**Kick-off: AC servo motor with leads, for a robot's axis 2**

Our customer builds joint units for a large robot manufacturer, which reopens prices every year. They need a brushless servo motor with a built-in position encoder and two short leads. Volume is 20,000 a year. Aim for a selling price of €95, with room to come down.

**Duty.** 400 W: 1.27 N m at 3,000 rpm, 3.81 N m peak, 5,000 rpm at most. The robot's inverter is 200 V class and gives 2.7 A continuous, 8.5 A peak. The shaft takes 245 N across, at worst at its tip, and 98 N along, either way.

**Position.** Absolute, 17 bits a turn, over one serial pair. With the controller off, turns are still counted on the robot's 3.6 V battery, which feeds the encoder's 5 V supply pair.

**Interfaces.**
- Flange 60 mm square; pilot 50 h6, 3 mm high; four 4.5 mm holes on a 70 mm circle.
- Shaft end 37 mm long, 14 h6 over its outer 30 mm, with a 5 x 22 mm key and M5 in its end. It runs into a greased reducer.
- Four-pole power plug, 2 x 2 at 4.14 mm; four-pole encoder plug, one row at 2.5 mm. The harness has no wires for a brake or a temperature sensor.

**Room and mass.** At most 145 mm behind the mounting face and 1.9 kg, because the arm carries it. On the lead side the body may stand 16 mm past the flange, on the other sides 3 mm.

**Environment.** Air to 40 °C, oil mist and splashes: IP54 for the body. The flange bolts to an aluminium arm casting, which may take heat.

**Service.** A damaged lead must be replaceable without disturbing the rotor or the stored encoder zero. Each lead takes a 100 N pull.

**Our shop.** We are a small-motor works. Our presses free one piece a stroke, and we can't add people for hand winding.

# The design

**What the brief fixes**

Power and speed agree: 1.27 N m x 314 rad/s = 399 W. The inverter's 2.7 A then sets the winding, the 60 mm flange sets the diameter, and length is what remains to choose. The worst shaft load is 245 N at the tip, 37 mm out.

**1. Torque inside a 60 mm square**

The stator is 55 mm outside and the rotor 30 mm, in a 31 mm bore, so the air gap is 0.5 mm. With a 54.6 mm core, the gap must carry 1.27 / (2π x 0.01525² x 0.0546) = 16 kPa of shear at rated torque and 48 kPa at peak. That calls for neodymium magnets and densely filled slots.

I choose twelve slots and ten poles, with one coil on each tooth. Overlapping coils would also work, but their longer ends waste copper and they need the hand work that we don't have.

**2. Filling the slots without hand winding**

A needle winding through the bore needs a lane of about 2 mm between coils. At the slot's inner end two coils have only 3.75 mm between them, so the lane would cost half of it. Twelve separate teeth would wind well, but the bore's roundness would hang on twelve joints.

So the core is a star of twelve teeth and a yoke ring. Coils are wound apart, slid on from outside and shut in by the yoke, and the bore is punched in one piece. The price is a set of 0.4 mm bridges between the teeth, which shunt some flux.

Each coil has 45 turns of 0.6 mm wire, 58% copper in its space. All twelve are wound alike, and a four-layer connection board gives each its sense. One coil type needs one winding set-up, which serves the price.

I estimate 34.3 V between phases per 1,000 rpm and 1.5 ohms a phase. That gives √3 x 34.3 / 104.7 = 0.57 N m/A cold and about 0.51 with hot magnets. At 2.7 A, less 0.06 N m of drag, about 1.31 N m is left. A core of 150 sheets would leave 1.26, just short of the need, so I stack 156. At 5,000 rpm the motor makes 172 V, below the 200 V supply.

**3. Holding the magnets**

Ten flat-bottomed segments are glued to a ten-sided laminated core. At 5,000 rpm each 8 g magnet pulls outward with 0.008 x 524² x 0.0134 = 29 N on 405 mm² of glue, or 0.07 MPa. Glass tape, 0.2 mm thick, backs the glue up. The core is pressed on a knurled C45 shaft, between two brass plates that are drilled for balance.

**4. Getting 64 W out**

Hot copper loses about 45 W, and drag 0.06 x 314 = 19 W. The body has roughly 0.03 m² of surface. At 12 W/m²K and 54 K above the air it sheds only 19 W, so about two thirds must leave through the flange.

The housing is therefore aluminium, shrunk on the stator, and the coils are potted in filled epoxy. A steel housing of this shape would add 0.4 kg and bring the motor to 2.09 kg, over the limit.

The shrink fit is 0.09 mm. At 75 K of warming, aluminium outgrows steel by about 0.045 mm over 55 mm, so half the grip remains, or a third with the bore at the top of JS7. Even 1 MPa would hold 26 N m.

I extrude the housing in 6063. A die-cast pot 93 mm long would need 1.6 mm of draft at 1 degree, to be bored away again. The extrusion also needs the cheaper tool.

**5. Carrying the shaft load**

The bearings stand 84 mm apart, and the tip is 46.5 mm beyond the front one. The front bearing sees 245 x 130.7 / 84.2 = 380 N and the rear one 135 N. With 138 N along, washer included, the 6202 in front carries the equivalent of 0.56 x 380 + 2 x 138 = 489 N. Rated near 7.6 kN, it lasts (7,600 / 489)³ = 3,750 million turns, or 21,000 h at 3,000 rpm. The 6001 behind carries far less.

The front bearing locates the shaft both ways, between shoulders and circlips. The rear one floats against a 40 N wave washer, since shaft and housing grow differently.

The shaft's bending stress is highest in the 14.5 mm undercut at the rear of the front bearing's seat: 135 x 80 / 300 = 36 MPa, before notch effects. The 14.3 mm circlip groove in front of the bearing sees 35 MPa. Tripled for the notch, the undercut's 108 MPa stays well below C45's 250 MPa or so in rotating bending. The rear bearing's 135 N puts about 12 N m on the front joint and some 120 N on the worst of its M3 screws, well below their preload of about 2 kN.

**6. Seventeen bits behind a warm motor**

One count is 9.9 arc seconds. A magnet read by a single chip is cheaper, but an error of 0.3 degrees would be about 110 counts. I use a 30 mm reflective glass disc. Off centre by 0.01 mm, it would still err by 17 counts at the 12.5 mm track, so two readers stand opposite each other and their mean cancels this.

The readers sit on our own board, because a bought encoder would take a large share of €95. With a ring magnet on the hub, the board counts turns on about 20 µA.

**7. Leads that can be changed**

Both leads end in plugs inside the motor. The power plug passes through a window in the housing into a socket on the connection board, under a screwed cap whose rib keeps it in. The earth lug is screwed to bare housing beside it. The encoder lead plugs into its board under the rear cover, and the disc stays in place. A brass sleeve, rated at 150 N, is crimped on each jacket to take the pull.

**8. Keeping mist out**

A lip seal in the pilot faces the reducer's grease. O-rings seal both shields, gaskets the cover and cap, and grommets the cables. All are FKM except the encoder grommet, which is NBR.

**Making**
- Housing: extruded, sawn, bored in one chucking, tapped, and anodised with its bores and earth spot masked.
- Shields: A380, die-cast, then turned at the seats. Rim and boss shapes come free from the die.
- Core sheets: 0.35 mm electrical steel with bonding varnish, 156 each of star, yoke and rotor.
- Bobbins, cover and cap: PBT-GF30 V0, moulded. The encoder frame is PPS-GF40. Their taller walls have draft.
- Shaft: turned, knurled, milled, hardened under the seal, and ground.
- Gaskets and grommets: pressed in moulds, except the cap gasket, which is die-cut.
- Bought: bearings, magnets, disc, reader chips, seals, plugs and fasteners.

**Assembly**
1. Bond the cores. Wind the coils, slide them on the star, press on the yoke and solder the board.
2. Shrink the housing on and pour the resin.
3. Build the magnet rotor. Join it to the front shield and its bearing, then guide it into the stator.
4. Fit the rear shield over its spring pin.
5. Plug in the power lead, screw on the earth lug and close the cap.
6. Fit the encoder frame, hub with disc, and board. Plug in the lead and close the cover.
7. Store the zero on the test stand.
8. Fit the lip seal and key. The seal comes late because the shaft circlip goes in through its bore.

**Check**
- 1.27 N m at 2.7 A: to be tested; estimated at 1.31, only 3% above the need. If it falls short, the stack must grow; 14 mm of length are free.
- 3.81 N m at 8.5 A: to be tested; estimated at 4.3 before saturation.
- 400 W at 3,000 rpm: to be tested with the torque; estimated at 1.31 x 314 = 411 W. 5,000 rpm: to be tested; 172 V leaves 28 V for the winding's own drop.
- 245 N across, 98 N along: bearing and screw loads are low; life to be tested. The brief names none, so the customer must say if 21,000 h will do.
- Length: met, 130.6 of 145 mm. Mass: met, 1.69 of 1.9 kg.
- Lead side: met, 13 of 16 mm past the flange. Other sides: met, 0.1 of 3 mm, the label.
- Flange, shaft and plugs: met, as given: pilot 50 h6, holes on 70 mm, shaft 14 h6 over 31.5 mm, poles at 4.14 and 2.5 mm.
- 17 bits and turn count: to be tested.
- 40 °C: to be tested; I expect the case near 95 °C and the winding below 120 °C, in class F. For that the arm must draw off some 45 W, which the customer has to confirm.
- Safe to touch: missed. Bare metal that hot burns at a touch, so before release the joint unit needs a vented guard where hands can reach the motor. The model doesn't have it: its shape has to be worked out with the customer, on his joint unit, and its effect on cooling tested. The motor must cool before a lead is changed.
- IP54: to be tested. The lead plugs themselves are open.
- Lead change: met for rotor and zero. Unplugging the encoder lead loses the turn count, so the robot must be referenced again.
- 100 N pull: the sleeves are rated above it; cap and cable plate to be tested.
- €95: not costed, which must be done before release. The extrusion, single coil type and own encoder board serve it.
- 20,000 a year: not shown. At 468 sheets a motor, that's 9.4 million press strokes, to be set against our presses' hours.

Still open: with no temperature sensor, the controller's overload guard must protect the winding. We must ask the customer whether it's set for this motor.

Trade-offs I accept: a potted stator can't be rewound. The hub has no key, so its zero is stored again whenever it has been off. And with one piece a stroke, the yoke's bore becomes about 0.8 kg of scrap a motor.

design.py (build123d, millimetres) builds the pieces and their assembly, and ends with product, the parts list, where each made piece names the folder of its shop programs. Its other words: bodies: what moves as one, the first standing still; joins: how the copies of a body hold; joints: a tree, each at 0 in the pose drawn; cables: drawn only; order: each copy with the way it comes from, and how far; show: about six seconds of the product at work; stands: false if it is held, hung or bolted down; mounted: what a wall, door or bench holds; part_of: the larger machine; in_place: wound, tied or threaded where it sits; carries: the load of its use; yearly: how many are made in a year; spec: the ratings, loads, sizes and flows of such a product; drives: what moves each axis; tolerances: datums, sizes and fits that matter, by piece. Part 1 of 3:

FILE: design.py
"""AC servo motor for a robot's axis 2: 60 mm flange, 400 W, 12 slots and 10 poles, with a 17-bit optical encoder."""

import functools
import math

from build123d import *


# Mounting face and shaft end: the usual 60 mm servo flange
BODY = 60
FLANGE_T = 6.5
FLANGE_R = 3
NECK, NECK_R = 1, 0.5  # step behind the flange, in the housing's outline, and its blend
PILOT_D, PILOT_H = 50, 3
MOUNT_CIRCLE, MOUNT_HOLE = 70, 4.5
SHAFT_D, SHAFT_OUT = 14, 37
SHAFT_CONE = (3.5, 5.5)  # lead-in for the lip seal, from the flange face
KEY_W, KEY_L, KEYWAY_DEPTH, KEY_IN, KEY_FIT = 5, 22, 3, 1, 0.03  # DIN 6885 AB for a 14 mm shaft; keyway P9, open at the tip
TIP_THREAD, TIP_DEPTH = 5, 15

# Housing
HOUSING_L = 93.1
RELIEF, RELIEF_R, EDGE_R = 10, 4.75, 2.5  # corners, relieved for the mounting bolts
RIBS, RIB_PITCH, RIB_GAP, RIB_DEPTH = 57, 0.6, 0.55, 0.07
EXTRUDED_BORE, FRONT_BORE, REAR_BORE = 52, 53, 55.5
TIE_AT = (16.7, 26.6)  # first of four screws at each end, set like a pinwheel
TIE_THREAD, TIE_L, TIE_DEPTH, TIE_HOLE = 3, 10, 9.5, 3.4
NOTCH_W, NOTCH_DEPTH = 7, 3.4  # sinks the front screws below the flange face
WINDOW_W, WINDOW_H, WINDOW_Y, WINDOW_UP = 17.5, 5, -2, 7.3  # for the stator's plug, under the cap
EARTH_Y, EARTH_UP, EARTH_THREAD, EARTH_L, EARTH_DEPTH = 11.2, 6.1, 3, 5, 6.5  # beside the window, on a spot that is kept bare
LUG_D, LUG_T, LUG_REACH, BARREL_D, BARREL_L = 5.5, 0.8, 4.8, 3.2, 4
LOCK_OD, LOCK_ID, LOCK_T = 6.2, 3.6, 0.8  # DIN 127 B for M3, pressed flat
DOWEL_AT, DOWEL_D, DOWEL_L, DOWEL_OUT, DOWEL_HOLE = (-TIE_AT[0], TIE_AT[1]), 2, 10, 1.3, 2.2  # clocks the rear shield
LEAD_IN = 0.5

# End shields
RIM = 1.5
STOCK, CHUCK_STOCK, CAST_R = 0.4, 0.8, 0.8  # on machined faces; behind the thin rim, to grip it; in cast corners
DRAFT_OUT, DRAFT_IN = 2, 3
SPIGOT_L, SPIGOT_WALL, SPIGOT_PLAY = 6, 2.5, 0.03
SPIGOT_LEAD = (0.3, 1)  # across and along
CORD, GROOVE_W, GROOVE_DEPTH, GROOVE_AT = 1, 1.5, 0.75, 2  # O-rings
RECESS_D, SEAL_BOSS_D, RECESS_FLOOR = 43, 33, 2  # pockets in the pilot
RECESS_RIB_T, RECESS_RIB_H = 2.5, 4
WEB = 4
SEAL_OD, SEAL_W, SEAL_DEPTH, SEAL_LIP_D = 25, 5, 5.5, 23
FRONT_BOSS_D, FRONT_BOSS_END = 41, 19
CLIP_T, CLIP_GROOVE_D, CLIP_GROOVE_W = 1.5, 37, 1.6  # DIN 472 for a 35 mm bore
REAR_WEB, REAR_FLOOR, REAR_BOSS_D, REAR_BOSS_H = 4, 2.7, 33, 12.5
REGISTER_D = 18  # centres the encoder frame
SMALL_THREAD, SMALL_DEPTH, SMALL_BOSS_D, SMALL_BOSS_H = 2, 6.1, 5.4, 9  # for cover and encoder screws
SOCKET_NOTCH_W, SOCKET_NOTCH = 16.5, 1.5  # in the rear spigot, for the stator's socket

# Bearings, sealed and greased for life: bore, outside, width
FRONT_BEARING = (15, 35, 11)  # 6202
REAR_BEARING = (12, 28, 8)  # 6001
BEARING_VARIANT = "2RZ/C3: non-contact seals, clearance C3, polyurea grease for 150 C"  # for tight journals and a warm shaft
FRONT_BEARING_IN = 4  # behind the flange face
JOURNAL_FIT = 0.005  # k5
SEAT_BOND = 0.02  # play for the retaining compound round the front bearing
CREEP_DEPTH, CREEP_W = 0.85, 1.4  # groove of the O-ring that keeps the floating rear bearing from creeping
SHAFT_CLIP_T, SHAFT_CLIP_D, SHAFT_CLIP_W = 1, 14.3, 1.1  # DIN 471 for a 15 mm shaft
SHIM_OD, SHIM_ID, SHIM_T = 27.8, 20, 0.3  # DIN 988 20 x 28, whose outside is d12
WAVE_OD, WAVE_ID, WAVE_T, WAVE_H, WAVE_PRESS = 27.6, 23, 0.3, 1.4, 0.3  # 3.4 high when free, and drawn a little into the bearing

# Stator: a star of teeth pressed into a yoke ring
SHEET, SHEETS = 0.35, 156
STACK = SHEET * SHEETS
STACK_IN = 26  # behind the flange face
SLOTS = 12
STATOR_OD, STATOR_ID, SHRINK_FIT = 55, 31, 0.09
TOOTH_W, SHOE_W, TOOTH_FOOT, YOKE_IN = 4.2, 5.6, 16.4, 24.6
TONGUE_H, TONGUE_W, TONGUE_FIT = 0.7, 3, 0.02
BRIDGE, BRIDGE_W = 0.4, 2  # thin webs that tie the teeth together
PUNCH_R = 0.2
CLOCK_D, CLOCK_R, CLOCK_ANGLE = 2, 27.9, 35.5  # a notch in the yoke, by which the fixtures turn board and housing to it
MOULD_PLAY, STACK_PLAY = 0.1, 0.2  # a side; a stack is true to one sheet
# Heights on bobbin, liner and resin are taken from the core's face
FORMER_END, FORMER_R, CHEEK_T, CHEEK_H, BOBBIN_DRAFT = 2.3, 0.8, 0.9, 4.6, 0.6
LINER_T, LINER_END, COIL_GAP = 0.2, 2.5, 0.05
POST_OUT, POST_W, POST_H, STANDOFF = 27, 8, 5.8, 1.2
PIN, PIN_L, PIN_IN, PIN_AT, PIN_FIT = 0.8, 6.5, 2.7, (25.75, 2.7), 0.06
WIRE_D, TURNS = 0.6, 45  # 0.674 over the enamel, in five layers; 34 V for 1000 rpm, 1.5 ohms a phase, 9.5 A a mm2
RESIN_FRONT, RESIN_REAR, RESIN_STEP, RESIN_STEP_D = (5.3, 8), 10, 8, 35.2  # in front at bore and housing; behind, stepped round the bearing boss
PCB_T = 1.6
RING_OD, RING_ID, PIN_HOLE = 54.6, 37, 1.3  # connection board
LEAD_X, LEAD_PITCH, LEAD_HOLE = -20.2, 4.2, 1.2  # the tails of its socket
STATOR_SOCKET, STATOR_SOCKET_X, STATOR_PLUG_L = (6.6, 13.2, 4.4), -25.5, 5.5  # its mouth, and the plug's length outside it

# Rotor
POLES = 10
ROTOR_D, WRAP_T, BOND = 30, 0.2, 0.03
CORE_BORE, CORE_FLAT, CORE_FIT = 18, 12, 0.04  # the shaft is knurled under core and plates
MAGNET_W, MAGNET_L = 7.5, 54
PLATE_D, PLATE_T = 29, 3
COLLAR_D, REAR_SHOULDER_D = 20, 16
UNDERCUT_W, UNDERCUT = 1.5, 0.25  # run-out for the grinding wheel
TAIL_D, TAIL_L, TAIL_PLAY, TAIL_THREAD, TAIL_DEPTH = 8, 7.5, 0.02, 3, 7

# Encoder, with depths behind the rear shield
HUB_D, HUB_FLANGE_D, HUB_FLANGE_T, HUB_NOSE_D, HUB_IN = 12, 15, 2, 7.9, 1
HUB_BORE_L, HUB_WEB, HUB_POCKET_D, HUB_BOLT_L = 8, 2, 6, 8
GAP_SHIM_OD, GAP_SHIM_T = 14, 0.5  # chosen from 0.1 to 0.9, to set the disc's gap
DISC_D, DISC_BORE, DISC_T, DISC_DEPTH = 30, 8, 1, 9.5
COUNTER_OD, COUNTER_T = 12, 1.5
TRACK_R, TRACK_ANGLES = 12.5, (-45, 135)  # two readers opposite each other, whose mean is free of the disc's run-out
SENSOR, SENSOR_H, SENSOR_GRID = 5, 0.9, (3.8, 1.5)  # reflective, with a lamp of its own; it reads 0.5 off its track, and at a gap of 1 to 2
FRAME_D, FRAME_W, FRAME_T, FRAME_SPIGOT_H, FRAME_WALL = 38, 32.6, 2, 1.5, 1.4
FRAME_POSTS, FRAME_POST_D, FRAME_SCREW_L = [(0, 19), (0, -20)], 5.8, 20  # unevenly set, so that it fits one way only
REST_R, REST_D, PEG_ANGLES = 17.3, 2.6, (60, 240)  # the board rests at each reader, and on two pegs that locate it
PEG_D, PEG_HOLE, FRAME_PEG_R, FRAME_PEG_ANGLE = 1.4, 1.55, 16.5, 45  # a third peg clocks the frame on the shield
FENCE_X, FENCE_T, FENCE_W, FENCE_DEPTH = -16.9, 1.6, 13, 12.5  # keeps the wires off the disc
BOARD_DEPTH, BOARD_D, BOARD_SIDES, BOARD_EAR_R, BOARD_HOLE = 13, 40, (-13.5, 17.5), 3.5, 2.2
SOCKET, SOCKET_X, SOCKET_WALL, SOCKET_PITCH, PLUG_OUT = (7, 10.3, 6), -12.7, 0.7, 1.5, 3  # Molex CLIK-Mate 1.5, four poles; its mouth
SCREEN_D, SCREEN_T, SCREEN_SEAT_D = 34, 0.8, 30

# Encoder cover
COVER_H, CROWN_H, CROWN_D, CROWN_FLAT_D = 25, 3.5, 40, 18
COVER_SQUARE, LOBE_W, LOBE_L = 41.4, 27.4, 58
COVER_R, COVER_COVE, COVER_WALL, MOULD_DRAFT, ROOT_R = 1.5, 3, 2, 0.75, 0.5
COVER_SCREW_R, COVER_SCREW_ANGLES, COVER_SCREW_L = 25, (63, 135, 225, 297), 30  # it fits one way only
COVER_HOLE, COVER_BOSS_R, COVER_LAND_R, COVER_LIP = 2.9, 3.5, 2.3, 0.9
GASKET_T, GASKET_SET = 1, 0.8  # free and squeezed
GASKET_W, GASKET_BEAD_R = 1.1, 0.35  # the cover's, which is as narrow as its land
NOSE_ROOT, NOSE_TIP_DEPTH, NOSE_KEEL, NOSE_ANGLE, CHIN_ANGLE = 29, 13, 27.6, 25, 30
NOSE_W, NOSE_ROOM = 25, 26.5
CHIN_CORE, CHIN_CORE_AT = (4.2, 2.6), (-30.7, 9, -12.8)  # cored out under each plate screw
OUTLET_DOWN = 6.8  # the cable's centre, down the nose's face
CLAMP_L, CLAMP_W, CLAMP_T, GROMMET_W, CLAMP_LEDGE = 11.6, 22, 0.8, 13.8, 1.1
CLAMP_SCREW, CLAMP_SCREW_L, CLAMP_SCREW_AT = 2, 5, (2, 8.6)
OUTLET_D, OUTLET_DEPTH, CLAMP_PILOT, CLAMP_PILOT_DEPTH = 9, 11, 1.6, 5.6  # drilled, the screws' holes blind
CLAMP_R, CLAMP_CABLE_HOLE, CLAMP_SCREW_HOLE = 1.5, 7, 2.2
FLANGE_RUBBER, BOOT_D, BOOT_L, BOOT_GRIP = 1.25, 8.2, 4.5, 0.5  # encoder grommet, stretched over its cable

# Power cap; x runs toward the flange from its screws, z away from the housing
CAP_UP, CAP_REAR, CAP_FRONT, CAP_H, CAP_SHOULDER, CAP_BEVEL = 14.3, 14.3, 13.2, 12.2, 5.6, 3.3
CAP_W, CAP_TOP_W, CAP_WALL = 35, 24, 1.8
CAP_DRAFT, CAP_FRONT_DRAFT, CAP_R = 2, 4, 0.8
CAP_SCREW_Y, CAP_THREAD, CAP_SCREW_L, CAP_HOLE = 13.5, 2.5, 6, 2.9
CAP_DEPTH = 3.5  # blind, so that nothing passes the gasket
CAP_RECESS_W, CAP_FLOOR, CAP_FOOT_W = 6.4, 2.4, 4.6
CABLE_UP = 5  # the power cable's centre, off the housing
BLOCK_W, BLOCK_T, BLOCK_AT, BLOCK_RIB, BLOCK_SQUEEZE = 9.6, 4, 9, 1.4, 0.35  # the power grommet's pocket
BLOCK_FILL = 0.75  # of the pocket's length, before the rubber is squeezed
CRIMP_AF, CRIMP_D, CRIMP_BORE, CRIMP_L, JACKET_BEHIND = 8, 8.8, 5.8, 4, 2.2  # a sleeve crimped on each jacket takes pull and twist
PLUG_STOP_T, PLUG_STOP_LAP = 1.2, 0.9  # a rib behind the stator's plug

# Leads; places are x and z
CABLE_D, POWER_WIRE_D, SIGNAL_WIRE_D = 6.5, 1.7, 1
POWER_WAY = [(-35, 58), (-35.8, 70.5), (-40.3, 94), (-46.4, 117.5), (-50, 144), (-46.5, 167.5), (-38, 182.3)]
POWER_SLEEVE = [(-26.8, 192.9, 7.6), (-13, 200.7, 7.6), (-10, 202.5, 5.6), (-3.8, 206.3, 5.4)]  # with its diameter
SIGNAL_WAY = [(-41.7, 27.4), (-50, 35.5), (-57.4, 53), (-62.7, 70.5), (-67.6, 88), (-72.8, 105.8)]
SIGNAL_SLEEVE = [(-75.7, 115, 7.4), (-79.6, 126.3, 7.7), (-80.7, 130, 5.8), (-81.5, 138, 5.5)]
SLEEVE_WALL = 0.4
SLACK, SLACK_Z = [(-12, 10.5), (0, 13), (10, 6), (8, -6), (-4, -10), (-16, -8.5), (-22.5, -4.3)], 9  # the encoder wires' loop, as x and y
POWER_PLUG_AT, POWER_PLUG_TILT, POWER_PLUG_ROLL = (53.7, 195.2), 132, 40
POWER_PLUG_L, POWER_PLUG_W, POWER_PLUG_NOSE_W, POWER_PLUG_STEP, POWER_PITCH, CONTACT_D = 23.5, 10, 9.2, 14, 4.14, 3
SIGNAL_PLUG_AT, SIGNAL_PLUG_TILT = (-80.4, 166.6), 13
SIGNAL_STEM, SIGNAL_HEAD, SIGNAL_PITCH, SIGNAL_PIN = (4.4, 11.2, 9.5), (7, 13.2, 9), 2.5, 0.64

# Labels: width, height, and x and z of the middle
FILM = 0.1
WARNING_LABEL, TYPE_LABEL = (12.4, 20.6, 0, 77.7), (17.4, 20, 2.4, 17.9)

# Heights above the cover's crown
REAR_Z = CROWN_H + COVER_H
HOUSING_Z = REAR_Z + RIM
FLANGE_Z = HOUSING_Z + HOUSING_L + NECK + FLANGE_T
TIP_Z = FLANGE_Z + SHAFT_OUT
FRONT_BEARING_Z = FLANGE_Z - FRONT_BEARING_IN - FRONT_BEARING[2]
STACK_Z = FLANGE_Z - STACK_IN - STACK
RING_Z = STACK_Z - POST_H - STANDOFF - PCB_T
REAR_BEARING_Z = REAR_Z + REAR_FLOOR + SHIM_T + WAVE_H
HUB_Z = REAR_Z + HUB_IN
TAIL_Z = HUB_Z + GAP_SHIM_T - TAIL_L
DISC_Z = REAR_Z - DISC_DEPTH - DISC_T
BOARD_Z = REAR_Z - BOARD_DEPTH
CAP_Z = HOUSING_Z + CAP_UP
WINDOW_Z = HOUSING_Z + WINDOW_UP

PITCH = {2: 0.4, 2.5: 0.45, 3: 0.5, 5: 0.8}  # ISO coarse threads
UP = (Align.CENTER, Align.CENTER, Align.MIN)
DOWN = (Align.CENTER, Align.CENTER, Align.MAX)


def lean(depth, angle):
    return depth * math.tan(math.radians(angle))


def turn(x, y, angle):
    c, s = math.cos(math.radians(angle)), math.sin(math.radians(angle))
    return (x * c - y * s, x * s + y * c)


def pattern(corners, count):
    """The corners of one pitch, repeated round the axis."""
    return [(*turn(x, y, 360 / count * k), *rest) for k in range(count) for x, y, *rest in corners]


def outline(corners, plane=Plane.XY):
    """A face through corners (x, y), or (x, y, radius) where they are rounded."""
    with BuildSketch() as sketch:
        Polygon(*[c[:2] for c in corners], align=None)
        for radius in sorted({c[2] for c in corners if len(c) > 2}):
            spots = [c[:2] for c in corners if c[2:] == (radius,)]
            fillet([v for v in sketch.vertices() if any(math.dist((v.X, v.Y), p) < 1e-5 for p in spots)], radius)
    face = sketch.sketch.face()
    return plane * (face if face.normal_at().Z > 0 else -face)


def section(corners):
    """Half a lengthwise section, of corners (r, z), to be revolved."""
    return outline(corners, Plane.XZ)


def cross(bars, outer_r, inner_r):
    """Centred bars (x, y) laid over each other, with outer and inner corners rounded."""
    with BuildSketch() as sketch:
        for size in bars:
            Rectangle(*size)
        is_outer = lambda v: any(math.dist((2 * abs(v.X), 2 * abs(v.Y)), size) < 1e-5 for size in bars)
        outer, inner = [v for v in sketch.vertices() if is_outer(v)], [(v.X, v.Y) for v in sketch.vertices() if not is_outer(v)]
        fillet(outer, outer_r)
        fillet([v for v in sketch.vertices() if any(math.dist((v.X, v.Y), p) < 1e-5 for p in inner)], inner_r)
    return sketch.sketch


def drill_depth(thread, depth):
    return depth + 1.6 * PITCH[thread]


def tapped_hole(thread, depth):
    """A blind thread below z = 0, with the tap drill's run-on and its 140 degree point."""
    core, end = (thread - PITCH[thread]) / 2, drill_depth(thread, depth)
    with BuildPart() as hole:
        revolve(section([(0, 0), (thread / 2, 0), (thread / 2, -depth), (core, -depth), (core, -end), (0, -end - lean(core, 20))]), Axis.Z)
    return hole.part


def drilled_hole(d, depth):
    """A blind hole below z = 0, with the drill's 140 degree point."""
    with BuildPart() as hole:
        revolve(section([(0, 0), (d / 2, 0), (d / 2, -depth), (0, -depth - lean(d / 2, 20))]), Axis.Z)
    return hole.part


def make_ring(outside, bore, height):
    with BuildPart() as ring:
        Cylinder(outside / 2, height, align=UP)
        Hole(bore / 2)
    return ring.part


TIES = pattern([TIE_AT], 4)
MOUNTS = pattern([turn(MOUNT_CIRCLE / 2, 0, 45)], 4)
COVER_SCREWS = [turn(COVER_SCREW_R, 0, a) for a in COVER_SCREW_ANGLES]
CAP_SCREWS = [(0, side * CAP_SCREW_Y) for side in (-1, 1)]
CLAMP_SCREWS = [(CLAMP_SCREW_AT[0], side * CLAMP_SCREW_AT[1]) for side in (-1, 1)]
BOBBIN_PINS = [(PIN_AT[0], side * PIN_AT[1]) for side in (-1, 1)]
LEAD_PADS = {phase: (LEAD_X, WINDOW_Y + k * LEAD_PITCH) for phase, k in zip("UVW", (1, 0, -1))}
SENSOR_PINS = [(i * SENSOR_GRID[0], j * SENSOR_GRID[1]) for j in (-1, 0, 1) for i in (-0.5, 0.5)]
SENSOR_PADS = [[turn(TRACK_R + x, y, angle) for x, y in SENSOR_PINS] for angle in TRACK_ANGLES]
PEGS = [turn(REST_R, 0, angle) for angle in PEG_ANGLES]
FRAME_PEG = turn(FRAME_PEG_R, 0, FRAME_PEG_ANGLE)


# Housing and end shields

def body_outline():
    return cross([(BODY, BODY - 2 * RELIEF), (BODY - 2 * RELIEF, BODY)], EDGE_R, RELIEF_R)


def housing_profile():
    """The extrusion: ribbed on three sides, and plain where the cap's gasket lies."""
    with BuildSketch() as profile:
        add(body_outline())
        with PolarLocations(BODY / 2, 3, start_angle=-90, angular_range=270):
            with GridLocations(0, RIB_PITCH, 1, RIBS):
                Polygon((-RIB_DEPTH, 0), (RIB_DEPTH, -RIB_GAP), (RIB_DEPTH, RIB_GAP), align=None, mode=Mode.SUBTRACT)
        Circle(EXTRUDED_BORE / 2, mode=Mode.SUBTRACT)
    return profile.sketch


def housing_bore():
    """From the rear end: the rear spigot's bore, the stator's seat with its shoulder, the front spigot's bore."""
    rear, seat, front = REAR_BORE / 2, (STATOR_OD - SHRINK_FIT) / 2, FRONT_BORE / 2
    start, across = STACK_Z - HOUSING_Z, SPIGOT_LEAD[0]
    return [(rear + across, 0), (rear, SPIGOT_LEAD[1]), (rear, start - 2), (seat, start), (seat, start + STACK), (front, start + STACK),
            (front, HOUSING_L - SPIGOT_LEAD[1]), (front + across, HOUSING_L)]


def make_housing():
    tie_hole, cap_hole = tapped_hole(TIE_THREAD, TIE_DEPTH), tapped_hole(CAP_THREAD, CAP_DEPTH)
    earth_hole, dowel_hole = tapped_hole(EARTH_THREAD, EARTH_DEPTH), drilled_hole(DOWEL_D, DOWEL_L)
    with BuildPart() as housing:
        extrude(housing_profile(), HOUSING_L)
        revolve(section([(0, 0), *housing_bore(), (0, HOUSING_L)]), Axis.Z, mode=Mode.SUBTRACT)
        with Locations(*[Location((x, y, z), (flip, 0, 0)) for x, y in TIES for z, flip in ((0, 180), (HOUSING_L, 0))]):
            add(tie_hole, mode=Mode.SUBTRACT)
        with Locations(Location((*DOWEL_AT, 0), (180, 0, 0))):
            add(dowel_hole, mode=Mode.SUBTRACT)
        with BuildSketch(Plane.YZ.offset(-BODY / 2)):
            with Locations((WINDOW_Y, WINDOW_UP)):
                SlotOverall(WINDOW_W, WINDOW_H)
        extrude(amount=RELIEF, mode=Mode.SUBTRACT)
        with Locations(*[Location((-BODY / 2, y, CAP_UP), (0, -90, 0)) for _, y in CAP_SCREWS]):
            add(cap_hole, mode=Mode.SUBTRACT)
        with Locations(Location((-BODY / 2, EARTH_Y, EARTH_UP), (0, -90, 0))):
            add(earth_hole, mode=Mode.SUBTRACT)
    return housing.part


def spigot(bore, seat, way):
    """A spigot's outline from its tip back to its seat face, with the lead-in; way is the side that it stands on."""
    r, (across, along) = (bore - SPIGOT_PLAY) / 2, SPIGOT_LEAD
    return [(r - across, seat + way * SPIGOT_L), (r, seat + way * (SPIGOT_L - along)), (r, seat)]


def ring_groove(bore, seat, way):
    root, near, far = bore / 2 - GROOVE_DEPTH, seat + way * GROOVE_AT, seat + way * (GROOVE_AT + GROOVE_W)
    return [(root, near), (root, far), (bore, far), (bore, near)]


FRONT_SEAT = -FLANGE_T - NECK
CLIP_TOP = FRONT_BEARING_Z - FLANGE_Z
PILOT_CUT = [(PILOT_D / 2 - LEAD_IN, PILOT_H), (PILOT_D / 2, PILOT_H - LEAD_IN), (PILOT_D / 2, 0)]
SEAL_CUT = [(SEAL_OD / 2 + SPIGOT_LEAD[0], PILOT_H), (SEAL_OD / 2, PILOT_H - SPIGOT_LEAD[1]), (SEAL_OD / 2, PILOT_H - SEAL_DEPTH), (SEAL_LIP_D / 2, PILOT_H - SEAL_DEPTH)]
FRONT_SEAT_D = FRONT_BEARING[1] + SEAT_BOND
FRONT_BEARING_CUT = [(FRONT_SEAT_D / 2 + LEAD_IN, -FRONT_BOSS_END), (FRONT_SEAT_D / 2, -FRONT_BOSS_END + LEAD_IN),
                     (FRONT_SEAT_D / 2, -FRONT_BEARING_IN), (SEAL_LIP_D / 2, -FRONT_BEARING_IN), (SEAL_LIP_D / 2, PILOT_H - SEAL_DEPTH)]
REAR_BEARING_CUT = [(REAR_BEARING[1] / 2 + LEAD_IN, REAR_BOSS_H), (REAR_BEARING[1] / 2, REAR_BOSS_H - LEAD_IN),
                    (REAR_BEARING[1] / 2, REAR_FLOOR), (REGISTER_D / 2, REAR_FLOOR), (REGISTER_D / 2, LEAD_IN), (REGISTER_D / 2 + LEAD_IN, 0)]
CREEP_AT, CREEP_R = REAR_BEARING_Z + REAR_BEARING[2] / 2 - REAR_Z, REAR_BEARING[1] / 2 + CREEP_DEPTH
FRONT_PARTING = NECK - FLANGE_T


def flange_back():
    """Behind the die's parting: the flange's rounded edge, and the neck blended into it."""
    with BuildPart() as blend:
        with Locations((0, 0, -FLANGE_T)):
            Box(2 * BODY, 2 * BODY, NECK, align=UP)
        with BuildSketch(Plane.XY.offset(-FLANGE_T)):
            add(body_outline())
        extrude(amount=-NECK)
        fillet(blend.faces().filter_by(Plane.XY).sort_by(Axis.Z)[1].inner_wires()[0].edges(), NECK_R)
        with BuildSketch():
            RectangleRounded(BODY - 3 * CAST_R, BODY - 3 * CAST_R, FLANGE_R)
        extrude(amount=-BODY, mode=Mode.INTERSECT)
    with BuildPart() as back:
        with BuildSketch(Plane.XY.offset(FRONT_PARTING)):
            RectangleRounded(BODY, BODY, FLANGE_R)
        extrude(amount=-NECK)
        fillet(back.edges().group_by(Axis.Z)[0], CAST_R)
        with BuildSketch(Plane.XY.offset(FRONT_PARTING)):
            add(body_outline())
        extrude(amount=FRONT_SEAT - STOCK - FRONT_PARTING)
        add(blend.part)
    return back.part


@functools.cache
def front_shield_casting():
    """As it leaves the die; z = 0 is the finished flange face."""
    top, floor, roof, tip, end = PILOT_H + STOCK, -RECESS_FLOOR, -RECESS_FLOOR - WEB, FRONT_SEAT - SPIGOT_L, -FRONT_BOSS_END
    seal, lip, bore = SEAL_OD / 2 - STOCK, SEAL_LIP_D / 2 - STOCK, FRONT_BEARING[1] / 2 - STOCK / 2
    seal_floor, bearing_floor = PILOT_H - SEAL_DEPTH + STOCK, -FRONT_BEARING_IN - STOCK
    pilot, outer, inner = PILOT_D / 2 + STOCK, FRONT_BORE / 2 + STOCK, FRONT_BORE / 2 - SPIGOT_WALL
    with BuildPart() as casting:
        with BuildSketch(Plane.XY.offset(FRONT_PARTING)):
            RectangleRounded(BODY, BODY, FLANGE_R)
        extrude(amount=STOCK - FRONT_PARTING, taper=DRAFT_OUT)
        add(flange_back())
        Hole(PILOT_D / 2)
        revolve(section([
            (seal, top), (seal - lean(top - seal_floor, DRAFT_IN), seal_floor, CAST_R / 2), (lip, seal_floor), (lip, bearing_floor),
            (bore - lean(bearing_floor - end, DRAFT_IN), bearing_floor, CAST_R), (bore, end), (FRONT_BOSS_D / 2, end, CAST_R),
            (FRONT_BOSS_D / 2 + lean(roof - end, DRAFT_OUT), roof, CAST_R), (inner - lean(roof - tip, DRAFT_IN), roof, CAST_R), (inner, tip, CAST_R),
            (outer, tip), (outer + lean(SPIGOT_L, DRAFT_OUT), FRONT_SEAT), (pilot + lean(top, DRAFT_IN), 0), (pilot, top),
            (RECESS_D / 2 + lean(top - floor, DRAFT_IN), top), (RECESS_D / 2, floor, CAST_R), (SEAL_BOSS_D / 2, floor, CAST_R),
            (SEAL_BOSS_D / 2 - lean(top - floor, DRAFT_IN), top)]), Axis.Z)
        with BuildSketch(Plane.XY.offset(floor)):
            with PolarLocations((RECESS_D + SEAL_BOSS_D) / 4, 4, start_angle=45):
                Rectangle((RECESS_D - SEAL_BOSS_D) / 2 + 2, RECESS_RIB_T)
        extrude(amount=RECESS_RIB_H, taper=2 * DRAFT_IN)
        with BuildSketch(Plane.XY.offset(STOCK)):
            with PolarLocations(0, 4):
                with Locations((TIE_AT[0], TIE_AT[1] + NOTCH_W / 2)):
                    SlotCenterToCenter(NOTCH_W, NOTCH_W + 2 * lean(NOTCH_DEPTH / 2, 2 * DRAFT_IN), rotation=90)
        extrude(amount=-STOCK - NOTCH_DEPTH, taper=2 * DRAFT_IN, mode=Mode.SUBTRACT)
    return casting.part


def make_front_shield():
    clip = [(0, CLIP_TOP), (CLIP_GROOVE_D / 2, CLIP_TOP), (CLIP_GROOVE_D / 2, CLIP_TOP - CLIP_GROOVE_W), (0, CLIP_TOP - CLIP_GROOVE_W)]
    spigot_cut = spigot(FRONT_BORE, FRONT_SEAT, -1)
    with BuildPart() as shield:
        add(front_shield_casting())
        for room in ([(0, -FRONT_BOSS_END), *FRONT_BEARING_CUT, *SEAL_CUT[-2::-1], *PILOT_CUT, (BODY, 0), (BODY, BODY), (0, BODY)],
                     [*spigot_cut, (BODY, FRONT_SEAT), (BODY, spigot_cut[0][1])], ring_groove(FRONT_BORE, FRONT_SEAT, -1), clip):
            revolve(section(room), Axis.Z, mode=Mode.SUBTRACT)
        with Locations(*MOUNTS):
            Hole(MOUNT_HOLE / 2)
        with Locations(*TIES):
            Hole(TIE_HOLE / 2)
    return shield.part


@functools.cache
def rear_shield_casting():
    """As it leaves the die; z = 0 is the finished rear face."""
    tip, floor = RIM + SPIGOT_L, REAR_FLOOR + STOCK
    bore, outer, inner = REAR_BEARING[1] / 2 - STOCK / 2, REAR_BORE / 2 + STOCK, REAR_BORE / 2 - SPIGOT_WALL
    with BuildPart() as casting:
        with BuildSketch(Plane.XY.offset(-CHUCK_STOCK)):
            add(body_outline())
        extrude(amount=CHUCK_STOCK + RIM + STOCK)
        Hole(REGISTER_D / 2)
        revolve(section([
            (REGISTER_D / 2 - STOCK - lean(floor + CHUCK_STOCK, DRAFT_IN), -CHUCK_STOCK), (REAR_BOSS_D / 2, -CHUCK_STOCK), (outer + lean(SPIGOT_L, DRAFT_OUT), RIM), (outer, tip), (inner, tip, CAST_R),
            (inner - lean(tip - REAR_WEB, DRAFT_IN), REAR_WEB, CAST_R), (REAR_BOSS_D / 2 + lean(REAR_BOSS_H - REAR_WEB, DRAFT_OUT), REAR_WEB, CAST_R),
            (REAR_BOSS_D / 2, REAR_BOSS_H, CAST_R), (bore, REAR_BOSS_H), (bore - lean(REAR_BOSS_H - floor, DRAFT_IN), floor, CAST_R), (REGISTER_D / 2 - STOCK, floor)]), Axis.Z)
        with BuildSketch(Plane.XY.offset(RIM)):
            with Locations(*COVER_SCREWS):
                Circle(SMALL_BOSS_D / 2)
            for x, y in FRAME_POSTS:  # webbed to the bearing boss
                with Locations((x, (y + math.copysign(bore + 1, y)) / 2)):
                    Rectangle(SMALL_BOSS_D, abs(y) - bore - 1)
                with Locations((x, y)):
                    Circle(SMALL_BOSS_D / 2)
        extrude(amount=SMALL_BOSS_H - RIM, taper=DRAFT_IN)
        web = casting.faces().filter_by(Plane.XY).filter_by_position(Axis.Z, REAR_WEB - 0.01, REAR_WEB + 0.01)
        fillet([e for e in web.edges() if e.geom_type != GeomType.CIRCLE or e.radius < SMALL_BOSS_D], CAST_R)
        with BuildSketch(Plane.XY.offset(tip)):
            with Locations((-outer, WINDOW_Y)):
                Rectangle(4 * SPIGOT_WALL, SOCKET_NOTCH_W)
        extrude(amount=-SOCKET_NOTCH, taper=3 * DRAFT_IN, mode=Mode.SUBTRACT)
    return casting.part


def make_rear_shield():
    spigot_cut = spigot(REAR_BORE, RIM, 1)
    creep = [(0, CREEP_AT - CREEP_W / 2), (CREEP_R, CREEP_AT - CREEP_W / 2), (CREEP_R, CREEP_AT + CREEP_W / 2), (0, CREEP_AT + CREEP_W / 2)]
    small_hole, peg_hole = tapped_hole(SMALL_THREAD, SMALL_DEPTH), drilled_hole(DOWEL_HOLE, FRAME_SPIGOT_H + LEAD_IN)
    with BuildPart() as shield:
        add(rear_shield_casting())
        for room in ([(0, REAR_BOSS_H), *REAR_BEARING_CUT, (BODY, 0), (BODY, -BODY), (0, -BODY)],
                     [(spigot_cut[0][0], REAR_BOSS_H), *spigot_cut, (BODY, RIM), (BODY, REAR_BOSS_H)], ring_groove(REAR_BORE, RIM, 1), creep):
            revolve(section(room), Axis.Z, mode=Mode.SUBTRACT)
        with Locations(*TIES):
            Hole(TIE_HOLE / 2)
        with Locations(*[Location((x, y, 0), (180, 0, 0)) for x, y in COVER_SCREWS + FRAME_POSTS]):
            add(small_hole, mode=Mode.SUBTRACT)
        with Locations(DOWEL_AT):
            Hole(DOWEL_HOLE / 2)
        with Locations(Location((*FRAME_PEG, 0), (180, 0, 0))):
            add(peg_hole, mode=Mode.SUBTRACT)
    return shield.part


# Rotor

SHAFT_L = TIP_Z - TAIL_Z
# Seats, measured from the tail: diameter, free end, inner end
TAIL_SEAT = (TAIL_D - TAIL_PLAY, 0, TAIL_L)
REAR_SEAT = (REAR_BEARING[0] + JOURNAL_FIT, TAIL_L, REAR_BEARING_Z + REAR_BEARING[2] - TAIL_Z)
CORE_SEAT = (CORE_BORE + CORE_FIT, STACK_Z - PLATE_T - 2 - TAIL_Z, STACK_Z + STACK + PLATE_T - TAIL_Z)
FRONT_JOURNAL = (FRONT_BEARING[0] + JOURNAL_FIT, FLANGE_Z + SHAFT_CONE[0] - TAIL_Z, FRONT_BEARING_Z - TAIL_Z)
OUTPUT_SEAT = (SHAFT_D, SHAFT_L, FLANGE_Z + SHAFT_CONE[1] - TAIL_Z)
SHOULDERED_SEATS = [TAIL_SEAT, REAR_SEAT, FRONT_JOURNAL]
KEY_AT = SHAFT_L - KEY_IN - KEY_L / 2
KEYWAY_L = KEY_L + KEY_IN + KEY_W  # the cutter runs out past the tip
KEYWAY_AT = KEY_AT + (KEYWAY_L - KEY_L) / 2
SHAFT_CLIP_AT = FRONT_JOURNAL[2] + FRONT_BEARING[2]
CENTRE = 0.5  # 60 degree centres, beyond each end's thread


def shaft_halves(stock=0):
    """The outline from the tail to the collar, and from the tip to the collar; stock lies on the ground seats."""
    def step(seat, stock=stock):
        d, free, inner = seat
        return [(d / 2 + stock - LEAD_IN, free), (d / 2 + stock, free + math.copysign(LEAD_IN, inner - free)), (d / 2 + stock, inner)]
    rear = [*step(TAIL_SEAT), *step(REAR_SEAT), (REAR_SHOULDER_D / 2, REAR_SEAT[2]), (REAR_SHOULDER_D / 2, CORE_SEAT[1] - 2),
            *step(CORE_SEAT, 0)[1:], (COLLAR_D / 2, CORE_SEAT[2])]
    front = [*step(OUTPUT_SEAT), (FRONT_JOURNAL[0] / 2 + stock, FRONT_JOURNAL[1]), step(FRONT_JOURNAL)[2], (COLLAR_D / 2, FRONT_JOURNAL[2])]
    return rear, front


def make_shaft():
    rear, front = shaft_halves()
    ends = [(Location((0, 0, 0), (180, 0, 0)), TAIL_THREAD, tapped_hole(TAIL_THREAD, TAIL_DEPTH)), (Location((0, 0, SHAFT_L)), TIP_THREAD, tapped_hole(TIP_THREAD, TIP_DEPTH))]
    with BuildPart() as shaft:
        revolve(section([(0, 0), *rear, *front[::-1], (0, SHAFT_L)]), Axis.Z)
        for d, free, inner in SHOULDERED_SEATS:
            root, edge = d / 2 - UNDERCUT, inner + math.copysign(UNDERCUT_W, free - inner)
            revolve(section([(root, inner), (root, edge), (d, edge), (d, inner)]), Axis.Z, mode=Mode.SUBTRACT)
        with Locations((0, 0, SHAFT_CLIP_AT)):
            add(make_ring(COLLAR_D, SHAFT_CLIP_D, SHAFT_CLIP_W), mode=Mode.SUBTRACT)
        for place, thread, hole in ends:
            with Locations(place):
                add(hole, mode=Mode.SUBTRACT)
                Cone(0, thread / 2 + CENTRE, lean(thread / 2 + CENTRE, 60), align=DOWN, mode=Mode.SUBTRACT)
        with BuildSketch(Plane.XZ.offset(SHAFT_D / 2 - KEYWAY_DEPTH)):
            with Locations((0, KEYWAY_AT)):
                SlotOverall(KEYWAY_L, KEY_W - KEY_FIT, rotation=90)
        extrude(amount=KEY_W, mode=Mode.SUBTRACT)
    return shaft.part


def make_key():
    with BuildPart() as key:
        with BuildSketch():
            SlotOverall(KEY_L, KEY_W)
            Rectangle(KEY_L / 2, KEY_W, align=(Align.MAX, Align.CENTER))
        extrude(amount=KEY_W)
        chamfer(key.edges().filter_by(Plane.XY), 0.3)
    return key.part


def rotor_corners():
    """A flat for each magnet."""
    return pattern([(CORE_FLAT, lean(CORE_FLAT, 180 / POLES), PUNCH_R)], POLES)


def make_rotor_lamination():
    with BuildPart() as lamination:
        extrude(outline(rotor_corners()), SHEET)
        Hole(CORE_BORE / 2)
    return lamination.part


def make_magnet():
    with BuildPart() as magnet:
        with BuildSketch():
            Circle(ROTOR_D / 2 - WRAP_T)
            with Locations((CORE_FLAT + BOND, 0)):
                Rectangle(ROTOR_D, MAGNET_W, align=(Align.MIN, Align.CENTER), mode=Mode.INTERSECT)
        extrude(amount=MAGNET_L)
    return magnet.part


def make_balance_plate():
    return make_ring(PLATE_D, CORE_BORE, PLATE_T)


# Stator

def tooth_end(fit):
    return [(YOKE_IN, -TOOTH_W / 2, PUNCH_R), (YOKE_IN + TONGUE_H + fit, -TONGUE_W / 2, PUNCH_R),
            (YOKE_IN + TONGUE_H + fit, TONGUE_W / 2, PUNCH_R), (YOKE_IN, TOOTH_W / 2, PUNCH_R)]


def slot_opening():
    """From one tooth's shoe over the bridge to the next."""
    bridge = [turn(STATOR_ID / 2 + BRIDGE, side * BRIDGE_W / 2, 180 / SLOTS) for side in (-1, 1)]
    return [(TOOTH_FOOT, SHOE_W / 2), *bridge, turn(TOOTH_FOOT, -SHOE_W / 2, 360 / SLOTS)]


def star_corners():
    return pattern([(TOOTH_FOOT, -TOOTH_W / 2), *tooth_end(TONGUE_FIT), (TOOTH_FOOT, TOOTH_W / 2), *slot_opening()], SLOTS)


def yoke_corners():
    return pattern([*tooth_end(0), (YOKE_IN, lean(YOKE_IN, 180 / SLOTS), PUNCH_R)], SLOTS)


def make_star_lamination():
    with BuildPart() as lamination:
        extrude(outline(star_corners()), SHEET)
        Hole(STATOR_ID / 2)
    return lamination.part


def make_yoke_lamination():
    with BuildPart() as lamination:
        Cylinder(STATOR_OD / 2, SHEET, align=UP)
        extrude(outline(yoke_corners()), SHEET, mode=Mode.SUBTRACT)
        with Locations(turn(CLOCK_R, 0, CLOCK_ANGLE)):
            Hole(CLOCK_D / 2)
    return lamination.part


BOBBIN_IN, BOBBIN_OUT = TOOTH_FOOT + MOULD_PLAY, YOKE_IN - MOULD_PLAY
COIL_IN, COIL_OUT = BOBBIN_IN + LINER_T, BOBBIN_OUT - LINER_T
FORMER = (TOOTH_W + MOULD_PLAY, STACK + 2 * FORMER_END)
FRONT_FACE, REAR_FACE = Location((0, 0, STACK / 2)), Location((0, 0, -STACK / 2), (180, 0, 0))  # of the core, from its middle
PIN_SEATS = [Location((x, y, PIN_IN - POST_H - STACK / 2)) for x, y in BOBBIN_PINS]


def slot_half(x):
    """Half the width that a tooth's insulated coil may take, x from the axis."""
    return lean(x, 180 / SLOTS) - COIL_GAP


def coil_half(x):
    return slot_half(x) - LINER_T


def round_former(gap, x):
    """The outline that lies a gap off bobbin and bobbin end, x from the axis."""
    with BuildSketch(Plane.YZ.offset(x)) as sketch:
        RectangleRounded(FORMER[0] + 2 * gap, FORMER[1] + 2 * gap, FORMER_R + gap)
    return sketch.sketch


def cheek_and_former(reach):
    """What carries a coil's end turns; x runs outward from the motor's axis, and z = 0 is the core's face."""
    half, start = FORMER[0] / 2, BOBBIN_IN - CHEEK_T / 2
    former = outline([(-half, STACK_PLAY), (half, STACK_PLAY), (half, FORMER_END, FORMER_R), (-half, FORMER_END, FORMER_R)], Plane.YZ.offset(start))
    with BuildPart() as end:
        with BuildSketch(Plane.XY.offset(STACK_PLAY)):
            with Locations((BOBBIN_IN, 0)):
                Rectangle(CHEEK_T, 2 * coil_half(BOBBIN_IN - CHEEK_T), align=(Align.MAX, Align.CENTER))
        extrude(amount=CHEEK_H - STACK_PLAY, taper=BOBBIN_DRAFT)
        extrude(former, reach - start)
    return end.part


def make_bobbin_end():
    """At the front, where the yoke slides over it."""
    return cheek_and_former(BOBBIN_OUT)


def make_bobbin():
    """At the rear, with a post for the two pins, on which the connection board stands."""
    with BuildPart() as bobbin:
        add(cheek_and_former(PIN_AT[0]))
        with BuildSketch(Plane.XY.offset(STACK_PLAY)):
            with Locations((BOBBIN_OUT, 0)):
                Rectangle(POST_OUT - BOBBIN_OUT, POST_W, align=(Align.MIN, Align.CENTER))
        extrude(amount=POST_H - STACK_PLAY, taper=BOBBIN_DRAFT)
        with Locations((PIN_AT[0], 0, POST_H)):
            Box(2 * PIN, 2 * PIN, STANDOFF, align=UP)
        with Locations(*[(x, y, POST_H) for x, y in BOBBIN_PINS]):
            Box(PIN - PIN_FIT, PIN - PIN_FIT, PIN_IN, align=DOWN, mode=Mode.SUBTRACT)
    return bobbin.part


def make_slot_liner():
    """Wrapped round bobbin and bobbin end; after winding, its flaps are folded shut round both sides of the coil."""
    band, hollow = round_former(LINER_T, BOBBIN_IN), round_former(0, BOBBIN_IN)
    with BuildPart() as liner:
        extrude(band, BOBBIN_OUT - BOBBIN_IN)
        extrude(hollow, BOBBIN_OUT - BOBBIN_IN, mode=Mode.SUBTRACT)
        with BuildSketch():
            for near, far, half, mode in ((BOBBIN_IN, BOBBIN_OUT, slot_half, Mode.ADD), (COIL_IN, COIL_OUT, coil_half, Mode.SUBTRACT)):
                Polygon((near, FORMER[0] / 2), (far, FORMER[0] / 2), (far, half(far)), (near, half(near)), align=None, mode=mode)
            mirror(about=Plane.XZ)
        extrude(amount=STACK / 2 + LINER_END, both=True)
    return liner.part


def make_coil():
    """The wound wire as one body, its end turns taped, with its two tails at the pins. All twelve are wound the same way"""
    outside, inside = round_former(coil_half(COIL_OUT) - FORMER[0] / 2, COIL_OUT), round_former(LINER_T, COIL_IN)
    tail_z = -STACK / 2 - POST_H - STANDOFF / 2
    with BuildPart() as coil:
        extrude(outside, COIL_IN - COIL_OUT, taper=180 / SLOTS)
        extrude(inside, COIL_OUT - COIL_IN, mode=Mode.SUBTRACT)
        with Locations(*[(x - PIN, y, tail_z + WIRE_D / 4) for x, y in BOBBIN_PINS]):
            Box(4 * WIRE_D, WIRE_D, WIRE_D, align=(Align.MAX, Align.CENTER, Align.CENTER))
        with BuildSketch(Plane.XY.offset(tail_z)):  # each tail is wrapped round its pin
            with Locations(*BOBBIN_PINS):
                RectangleRounded(PIN + 2 * WIRE_D, PIN + 2 * WIRE_D, WIRE_D)
                Rectangle(PIN, PIN, mode=Mode.SUBTRACT)
        extrude(amount=STANDOFF / 2 - 0.1, both=True)
    return coil.part


def make_bobbin_pin():
    """Its barbs are left off"""
    with BuildPart() as pin:
        Box(PIN, PIN, PIN_L, align=DOWN)
    return pin.part


def make_connection_board():
    with BuildPart() as board:
        Cylinder(RING_OD / 2, PCB_T, align=UP)
        Hole(RING_ID / 2)
        with Locations(*pattern(BOBBIN_PINS, SLOTS)):
            Hole(PIN_HOLE / 2)
        with Locations(*LEAD_PADS.values()):
            Hole(LEAD_HOLE / 2)
    return board.part


LEAD_POLES = [(0, y - WINDOW_Y) for _, y in LEAD_PADS.values()]
ON_STATOR_SOCKET = Location((STATOR_SOCKET_X, WINDOW_Y, WINDOW_Z))


def stator_plug_nose(grip):
    """Three sleeves, of which one has two corners cut off as its key."""
    deep, _, high = STATOR_SOCKET
    with BuildPart() as nose:
        with BuildSketch(Plane.YZ) as sleeves:
            with Locations(*[(y, 0) for _, y in LEAD_POLES]):
                Rectangle(high - 1 + grip, high - 1 + grip)
            chamfer(sleeves.vertices().group_by(Axis.X)[0], 0.8)
        extrude(amount=deep - 2)
    return nose.part


def make_stator_socket():
    """Its mouth is at x = 0; foot and tails reach up to the connection board."""
    deep, wide, high = STATOR_SOCKET
    tails, board = LEAD_X - STATOR_SOCKET_X, RING_Z - WINDOW_Z
    with BuildPart() as socket:
        Box(deep, wide, high, align=(Align.MIN, Align.CENTER, Align.CENTER))
        with Locations((deep, 0, 0)):
            Box(deep / 2, wide, board, align=(Align.MAX, Align.CENTER, Align.MIN))
        with Locations(*[(tails, y, board) for _, y in LEAD_POLES]):
            Box(PIN, PIN, PCB_T + 0.6, align=UP)
        add(stator_plug_nose(0), mode=Mode.SUBTRACT)
    return socket.part


def make_stator_plug():
    _, wide, high = STATOR_SOCKET
    with BuildPart() as plug:
        Box(STATOR_PLUG_L, wide - 0.6, high, align=(Align.MAX, Align.CENTER, Align.CENTER))
        add(stator_plug_nose(PIN_FIT))
        with Locations(*[Location((-STATOR_PLUG_L, y, 0), (0, 90, 0)) for _, y in LEAD_POLES]):
            Cylinder(POWER_WIRE_D / 2, STATOR_PLUG_L - 2, align=UP, mode=Mode.SUBTRACT)
    return plug.part


def make_stator_resin():
    """Cast under vacuum in the housing, round a mandrel: it seals coils and board, and leads their heat to the wall.

    z = 0 is the middle of the stack. The films in the slots are left off
    """
    half, bore, step, rear, front = STACK / 2, STATOR_ID / 2, RESIN_STEP_D / 2, REAR_BORE / 2, FRONT_BORE / 2
    wall = [(r, z + HOUSING_Z - STACK_Z - half) for r, z in housing_bore()[2:4]]
    rings = [section([(bore, -half), (bore, -half - RESIN_STEP), (step, -half - RESIN_STEP), (step, -half - RESIN_REAR), (rear, -half - RESIN_REAR), *wall]),
             section([(bore, half), (front, half), (front, half + RESIN_FRONT[1]), (bore, half + RESIN_FRONT[0])])]
    strand, pin, middle = outline(slot_opening()), make_bobbin_pin(), Location((0, 0, -STACK_Z - half))
    on_a_tooth = [make_coil(), REAR_FACE * make_bobbin(), FRONT_FACE * make_bobbin_end(), *[seat * pin for seat in PIN_SEATS]]
    board, socket = middle * Location((0, 0, RING_Z)) * make_connection_board(), middle * ON_STATOR_SOCKET * make_stator_socket()
    with BuildPart() as resin:
        for ring in rings:
            revolve(ring, Axis.Z)
        with BuildSketch():  # the slots, which liners and coils fill
            RegularPolygon(YOKE_IN, SLOTS, major_radius=False, rotation=180 / SLOTS)
            RegularPolygon(TOOTH_FOOT, SLOTS, major_radius=False, rotation=180 / SLOTS, mode=Mode.SUBTRACT)
        extrude(amount=half + LINER_END, both=True, mode=Mode.SUBTRACT)
        with BuildSketch():
            with PolarLocations(0, SLOTS):
                add(strand)
        extrude(amount=half, both=True)
        for piece in on_a_tooth:
            with PolarLocations(0, SLOTS):
                add(piece, mode=Mode.SUBTRACT)
        add([board, socket], mode=Mode.SUBTRACT)
    return resin.part.solids().sort_by(SortBy.VOLUME)[-1]


# Encoder

HUB_SEAT = HUB_IN + DISC_DEPTH  # lengths from the face that meets the shaft's shoulder
HUB_L = HUB_SEAT + DISC_T + COUNTER_T
HUB_NOSE_SIDE = [(HUB_NOSE_D / 2 - 0.3, -HUB_L), (HUB_NOSE_D / 2, 0.3 - HUB_L), (HUB_NOSE_D / 2, -HUB_SEAT), (HUB_FLANGE_D / 2, -HUB_SEAT), (HUB_FLANGE_D / 2, HUB_FLANGE_T - HUB_SEAT)]
HUB_SHAFT_SIDE = [(HUB_D / 2 - 0.3, 0), (HUB_D / 2, -0.3), (HUB_D / 2, HUB_FLANGE_T - HUB_SEAT)]

HUB_BORE = [(TAIL_D / 2 + 0.3, 0), (TAIL_D / 2, -0.3), (TAIL_D / 2, -HUB_BORE_L), (TIE_HOLE / 2, -HUB_BORE_L)]


def make_encoder_hub():
    with BuildPart() as hub:
        revolve(section([*HUB_NOSE_SIDE, *HUB_SHAFT_SIDE[::-1], *HUB_BORE, (TIE_HOLE / 2, -HUB_L)]), Axis.Z)
        with Locations((0, 0, -HUB_BORE_L - HUB_WEB)):
            Cylinder(HUB_POCKET_D / 2, HUB_L, align=DOWN, mode=Mode.SUBTRACT)
    return hub.part


def frame_pockets():
    """The screw holes, which widen toward the rear shield."""
    with BuildPart() as pockets:
        with Locations(*FRAME_POSTS):
            Cone(BOARD_HOLE / 2 + 0.1, BOARD_HOLE / 2 + 0.1 + lean(BOARD_DEPTH, MOULD_DRAFT), BOARD_DEPTH, align=DOWN)
    return pockets.part


def make_encoder_frame():
    """z = 0 lies on the rear shield; posts and rests hang from it to the board."""
    with BuildPart() as frame:
        with BuildSketch():
            Circle(FRAME_D / 2)
            Rectangle(FRAME_W, FRAME_D + 1, mode=Mode.INTERSECT)
            with Locations(*FRAME_POSTS):
                Circle(FRAME_POST_D / 2 + 0.3)
            with Locations((FENCE_X, 0)):
                Rectangle(FENCE_T, FENCE_W)
        extrude(amount=-FRAME_T)
        with BuildSketch(Plane.XY.offset(-FRAME_T)):
            with Locations((FENCE_X, 0)):
                RectangleRounded(FENCE_T, FENCE_W, FENCE_T / 3)
        extrude(amount=FRAME_T - FENCE_DEPTH, taper=MOULD_DRAFT)
        with BuildSketch(Plane.XY.offset(-FRAME_T)):
            with Locations(*FRAME_POSTS):
                Circle(FRAME_POST_D / 2)
            with Locations(*PEGS, *[turn(REST_R, 0, a) for a in TRACK_ANGLES]):
                Circle(REST_D / 2)
        extrude(amount=FRAME_T - BOARD_DEPTH, taper=MOULD_DRAFT)
        with Locations(*[(x, y, -BOARD_DEPTH) for x, y in PEGS]):
            Cylinder(PEG_D / 2, PCB_T, align=DOWN)
        chamfer(frame.edges().group_by(Axis.Z)[0], 0.3)
        Cylinder(REGISTER_D / 2 - MOULD_PLAY, FRAME_SPIGOT_H, align=UP)
        with Locations(FRAME_PEG):
            Cylinder(DOWEL_D / 2, FRAME_SPIGOT_H, align=UP)
        chamfer(frame.edges().group_by(Axis.Z)[-1], 0.3)
        Hole(REGISTER_D / 2 - FRAME_WALL)
        add(frame_pockets(), mode=Mode.SUBTRACT)
    return frame.part


def make_sensor():
    with BuildPart() as sensor:
        Box(SENSOR, SENSOR, SENSOR_H, align=UP)
    return sensor.part


def board_outline():
    """Seen from the parts' side, which faces the cover's crown."""
    with BuildSketch() as sketch:
        Circle(BOARD_D / 2)
        with Locations((BOARD_SIDES[0], 0)):
            Rectangle(BOARD_SIDES[1] - BOARD_SIDES[0], BOARD_D + 1, align=(Align.MIN, Align.CENTER), mode=Mode.INTERSECT)
        with Locations(*[(x, -y) for x, y in FRAME_POSTS]):
            Circle(BOARD_EAR_R)
        fillet([v for v in sketch.vertices() if abs(v.X) > 1 and abs(v.Y) > 1], 1)
    return sketch.sketch


def make_encoder_board():
    with BuildPart() as board:
        extrude(board_outline(), PCB_T)
        for places, d in ((FRAME_POSTS, BOARD_HOLE), (PEGS, PEG_HOLE)):
            with Locations(*[(x, -y) for x, y in places]):
                Hole(d / 2)
    return board.part


PLUG_BODY = (SOCKET[0] - 2 * SOCKET_WALL, SOCKET[1] - 4 * SOCKET_WALL, SOCKET[2] / 2)  # length in the socket, width, height
PLUG_POLES = [(-SOCKET_PITCH * k, SOCKET_WALL + PLUG_BODY[2] / 2) for k in (-1.5, -0.5, 0.5, 1.5)]


def make_board_socket():
    """Its mouth is at x = 0, and the plug's latch catches in the window of its roof."""
    deep, wide, high = SOCKET
    with BuildPart() as socket:
        Box(deep, wide, high, align=(Align.MIN, Align.CENTER, Align.MIN))
        with Locations((0, 0, SOCKET_WALL)):
            Box(PLUG_BODY[0], PLUG_BODY[1] + MOULD_PLAY, high - 2 * SOCKET_WALL, align=(Align.MIN, Align.CENTER, Align.MIN), mode=Mode.SUBTRACT)
        with Locations((1, 0, high)):
            Box(2, 3.2, SOCKET_WALL, align=(Align.MIN, Align.CENTER, Align.MAX), mode=Mode.SUBTRACT)
    return socket.part


def make_board_plug():
    (nose, wide, high), top = PLUG_BODY, SOCKET[2] - SOCKET_WALL - 0.05
    latch = [(nose, high), (nose, top), (2.6, top), (1.05, top + 0.45), (1.05, top), (-PLUG_OUT, top), (-PLUG_OUT, top - 0.5), (nose - 0.7, top - 0.5), (nose - 0.7, high)]
    with BuildPart() as plug:
        with Locations((nose, 0, SOCKET_WALL)):
            Box(nose + PLUG_OUT, wide, high, align=(Align.MAX, Align.CENTER, Align.MIN))
        extrude(outline(latch, Plane.XZ), 1.5, both=True)
        with Locations(*[Location((-PLUG_OUT, y, z), (0, 90, 0)) for y, z in PLUG_POLES]):
            Cylinder(SIGNAL_WIRE_D / 2, PLUG_OUT, align=UP, mode=Mode.SUBTRACT)
    return plug.part


def make_encoder_screen():
    with BuildPart() as screen:
        Cylinder(SCREEN_D / 2, SCREEN_T, align=UP)
    return screen.part


# Encoder cover; z = 0 is its rim

NOSE_TIP = (-NOSE_ROOT - lean(NOSE_TIP_DEPTH, NOSE_ANGLE), 0, -NOSE_TIP_DEPTH)
NOSE_OUT, NOSE_DOWN = Vector(-1, 0, 0).rotate(Axis.Y, NOSE_ANGLE), Vector(0, 0, -1).rotate(Axis.Y, NOSE_ANGLE)
NOSE_FACE = Plane(Vector(-NOSE_ROOT, 0, 0) + NOSE_DOWN * OUTLET_DOWN, x_dir=NOSE_DOWN, z_dir=NOSE_OUT)
CHIN = Plane(NOSE_TIP, x_dir=(0, 1, 0), z_dir=Vector(-1, 0, 0).rotate(Axis.Y, -CHIN_ANGLE))
CLAMP_POCKET = CLAMP_T + GASKET_T
NOSE_HOLES = [((0, 0), OUTLET_D, OUTLET_DEPTH), *[(at, CLAMP_PILOT, CLAMP_PILOT_DEPTH) for at in CLAMP_SCREWS]]


def cover_outline():
    return cross([(COVER_SQUARE, COVER_SQUARE), (LOBE_W, LOBE_L)], COVER_R, COVER_COVE)


def cover_inside(inset, nose, boss_r):
    """The cover's outline set in, reaching to x = -nose, and drawn round the screws."""
    with BuildSketch() as sketch:
        add(cross([(COVER_SQUARE - 2 * inset,) * 2, (LOBE_W - 2 * inset, LOBE_L - 2 * inset)], 1, COVER_COVE))
        RectangleRounded(nose, NOSE_W - 2 * inset, 1, align=(Align.MAX, Align.CENTER))
        with Locations(*[(x + math.copysign(boss_r, x), y + math.copysign(boss_r, y)) for x, y in COVER_SCREWS]):
            RectangleRounded(4 * boss_r, 4 * boss_r, boss_r, mode=Mode.SUBTRACT)
    return sketch.sketch.faces().sort_by(SortBy.AREA)[-1]


def crown(inset):
    base, top = -COVER_H + inset, -COVER_H - CROWN_H + inset
    with BuildSketch(Plane.XZ) as sketch:
        with BuildLine():
            TangentArc((CROWN_FLAT_D / 2, top), (CROWN_D / 2 - inset, base), tangent=(1, 0))
            Polyline((CROWN_D / 2 - inset, base), (0, base), (0, top), (CROWN_FLAT_D / 2, top))
        make_face()
    return sketch.sketch


def cover_room():
    """The hollow, which the mould's core forms."""
    with BuildSketch() as plan:
        add(cover_inside(COVER_WALL, NOSE_ROOM, COVER_BOSS_R))
        edges = plan.wire().order_edges()
        kinks = [a @ 1 for a, b in zip(edges, edges[1:] + edges[:1]) if (a % 1).get_angle(b % 0) > 1]
        fillet([v for v in plan.vertices() if any((Vector(v) - kink).length < 1e-4 for kink in kinks)], 2 * ROOT_R)
    with BuildPart() as room:
        extrude(plan.sketch, COVER_H - COVER_WALL, dir=(0, 0, -1))
        draft(room.faces().sort_by(Axis.Z)[1:-1], Plane.XY, -MOULD_DRAFT)
        fillet(room.faces().sort_by(Axis.Z)[0].edges(), ROOT_R)
        revolve(crown(COVER_WALL), Axis.Z)
        with BuildSketch(Plane.XY.offset(COVER_WALL - COVER_H)):  # under the keel
            with Locations((2 - NOSE_ROOM, 0)):
                RectangleRounded(NOSE_ROOM, NOSE_W - 2 * COVER_WALL - 2, 1, align=(Align.MIN, Align.CENTER))
        extrude(amount=COVER_H - NOSE_KEEL, taper=CHIN_ANGLE / 3)
        with BuildSketch(Plane.XY.offset(COVER_WALL - COVER_H)):  # a ring for the screen to lie on
            Circle(SCREEN_SEAT_D / 2)
            Circle(SCREEN_SEAT_D / 2 - FRAME_WALL, mode=Mode.SUBTRACT)
        extrude(amount=-CROWN_H, mode=Mode.SUBTRACT)
        extrude(cover_inside(COVER_LIP, NOSE_ROOT - COVER_LIP, COVER_LAND_R), GASKET_SET, dir=(0, 0, -1))
        with Locations(*COVER_SCREWS):
            Cone(COVER_HOLE / 2 - lean(COVER_H, MOULD_DRAFT), COVER_HOLE / 2, COVER_H, align=DOWN)
    return room.part
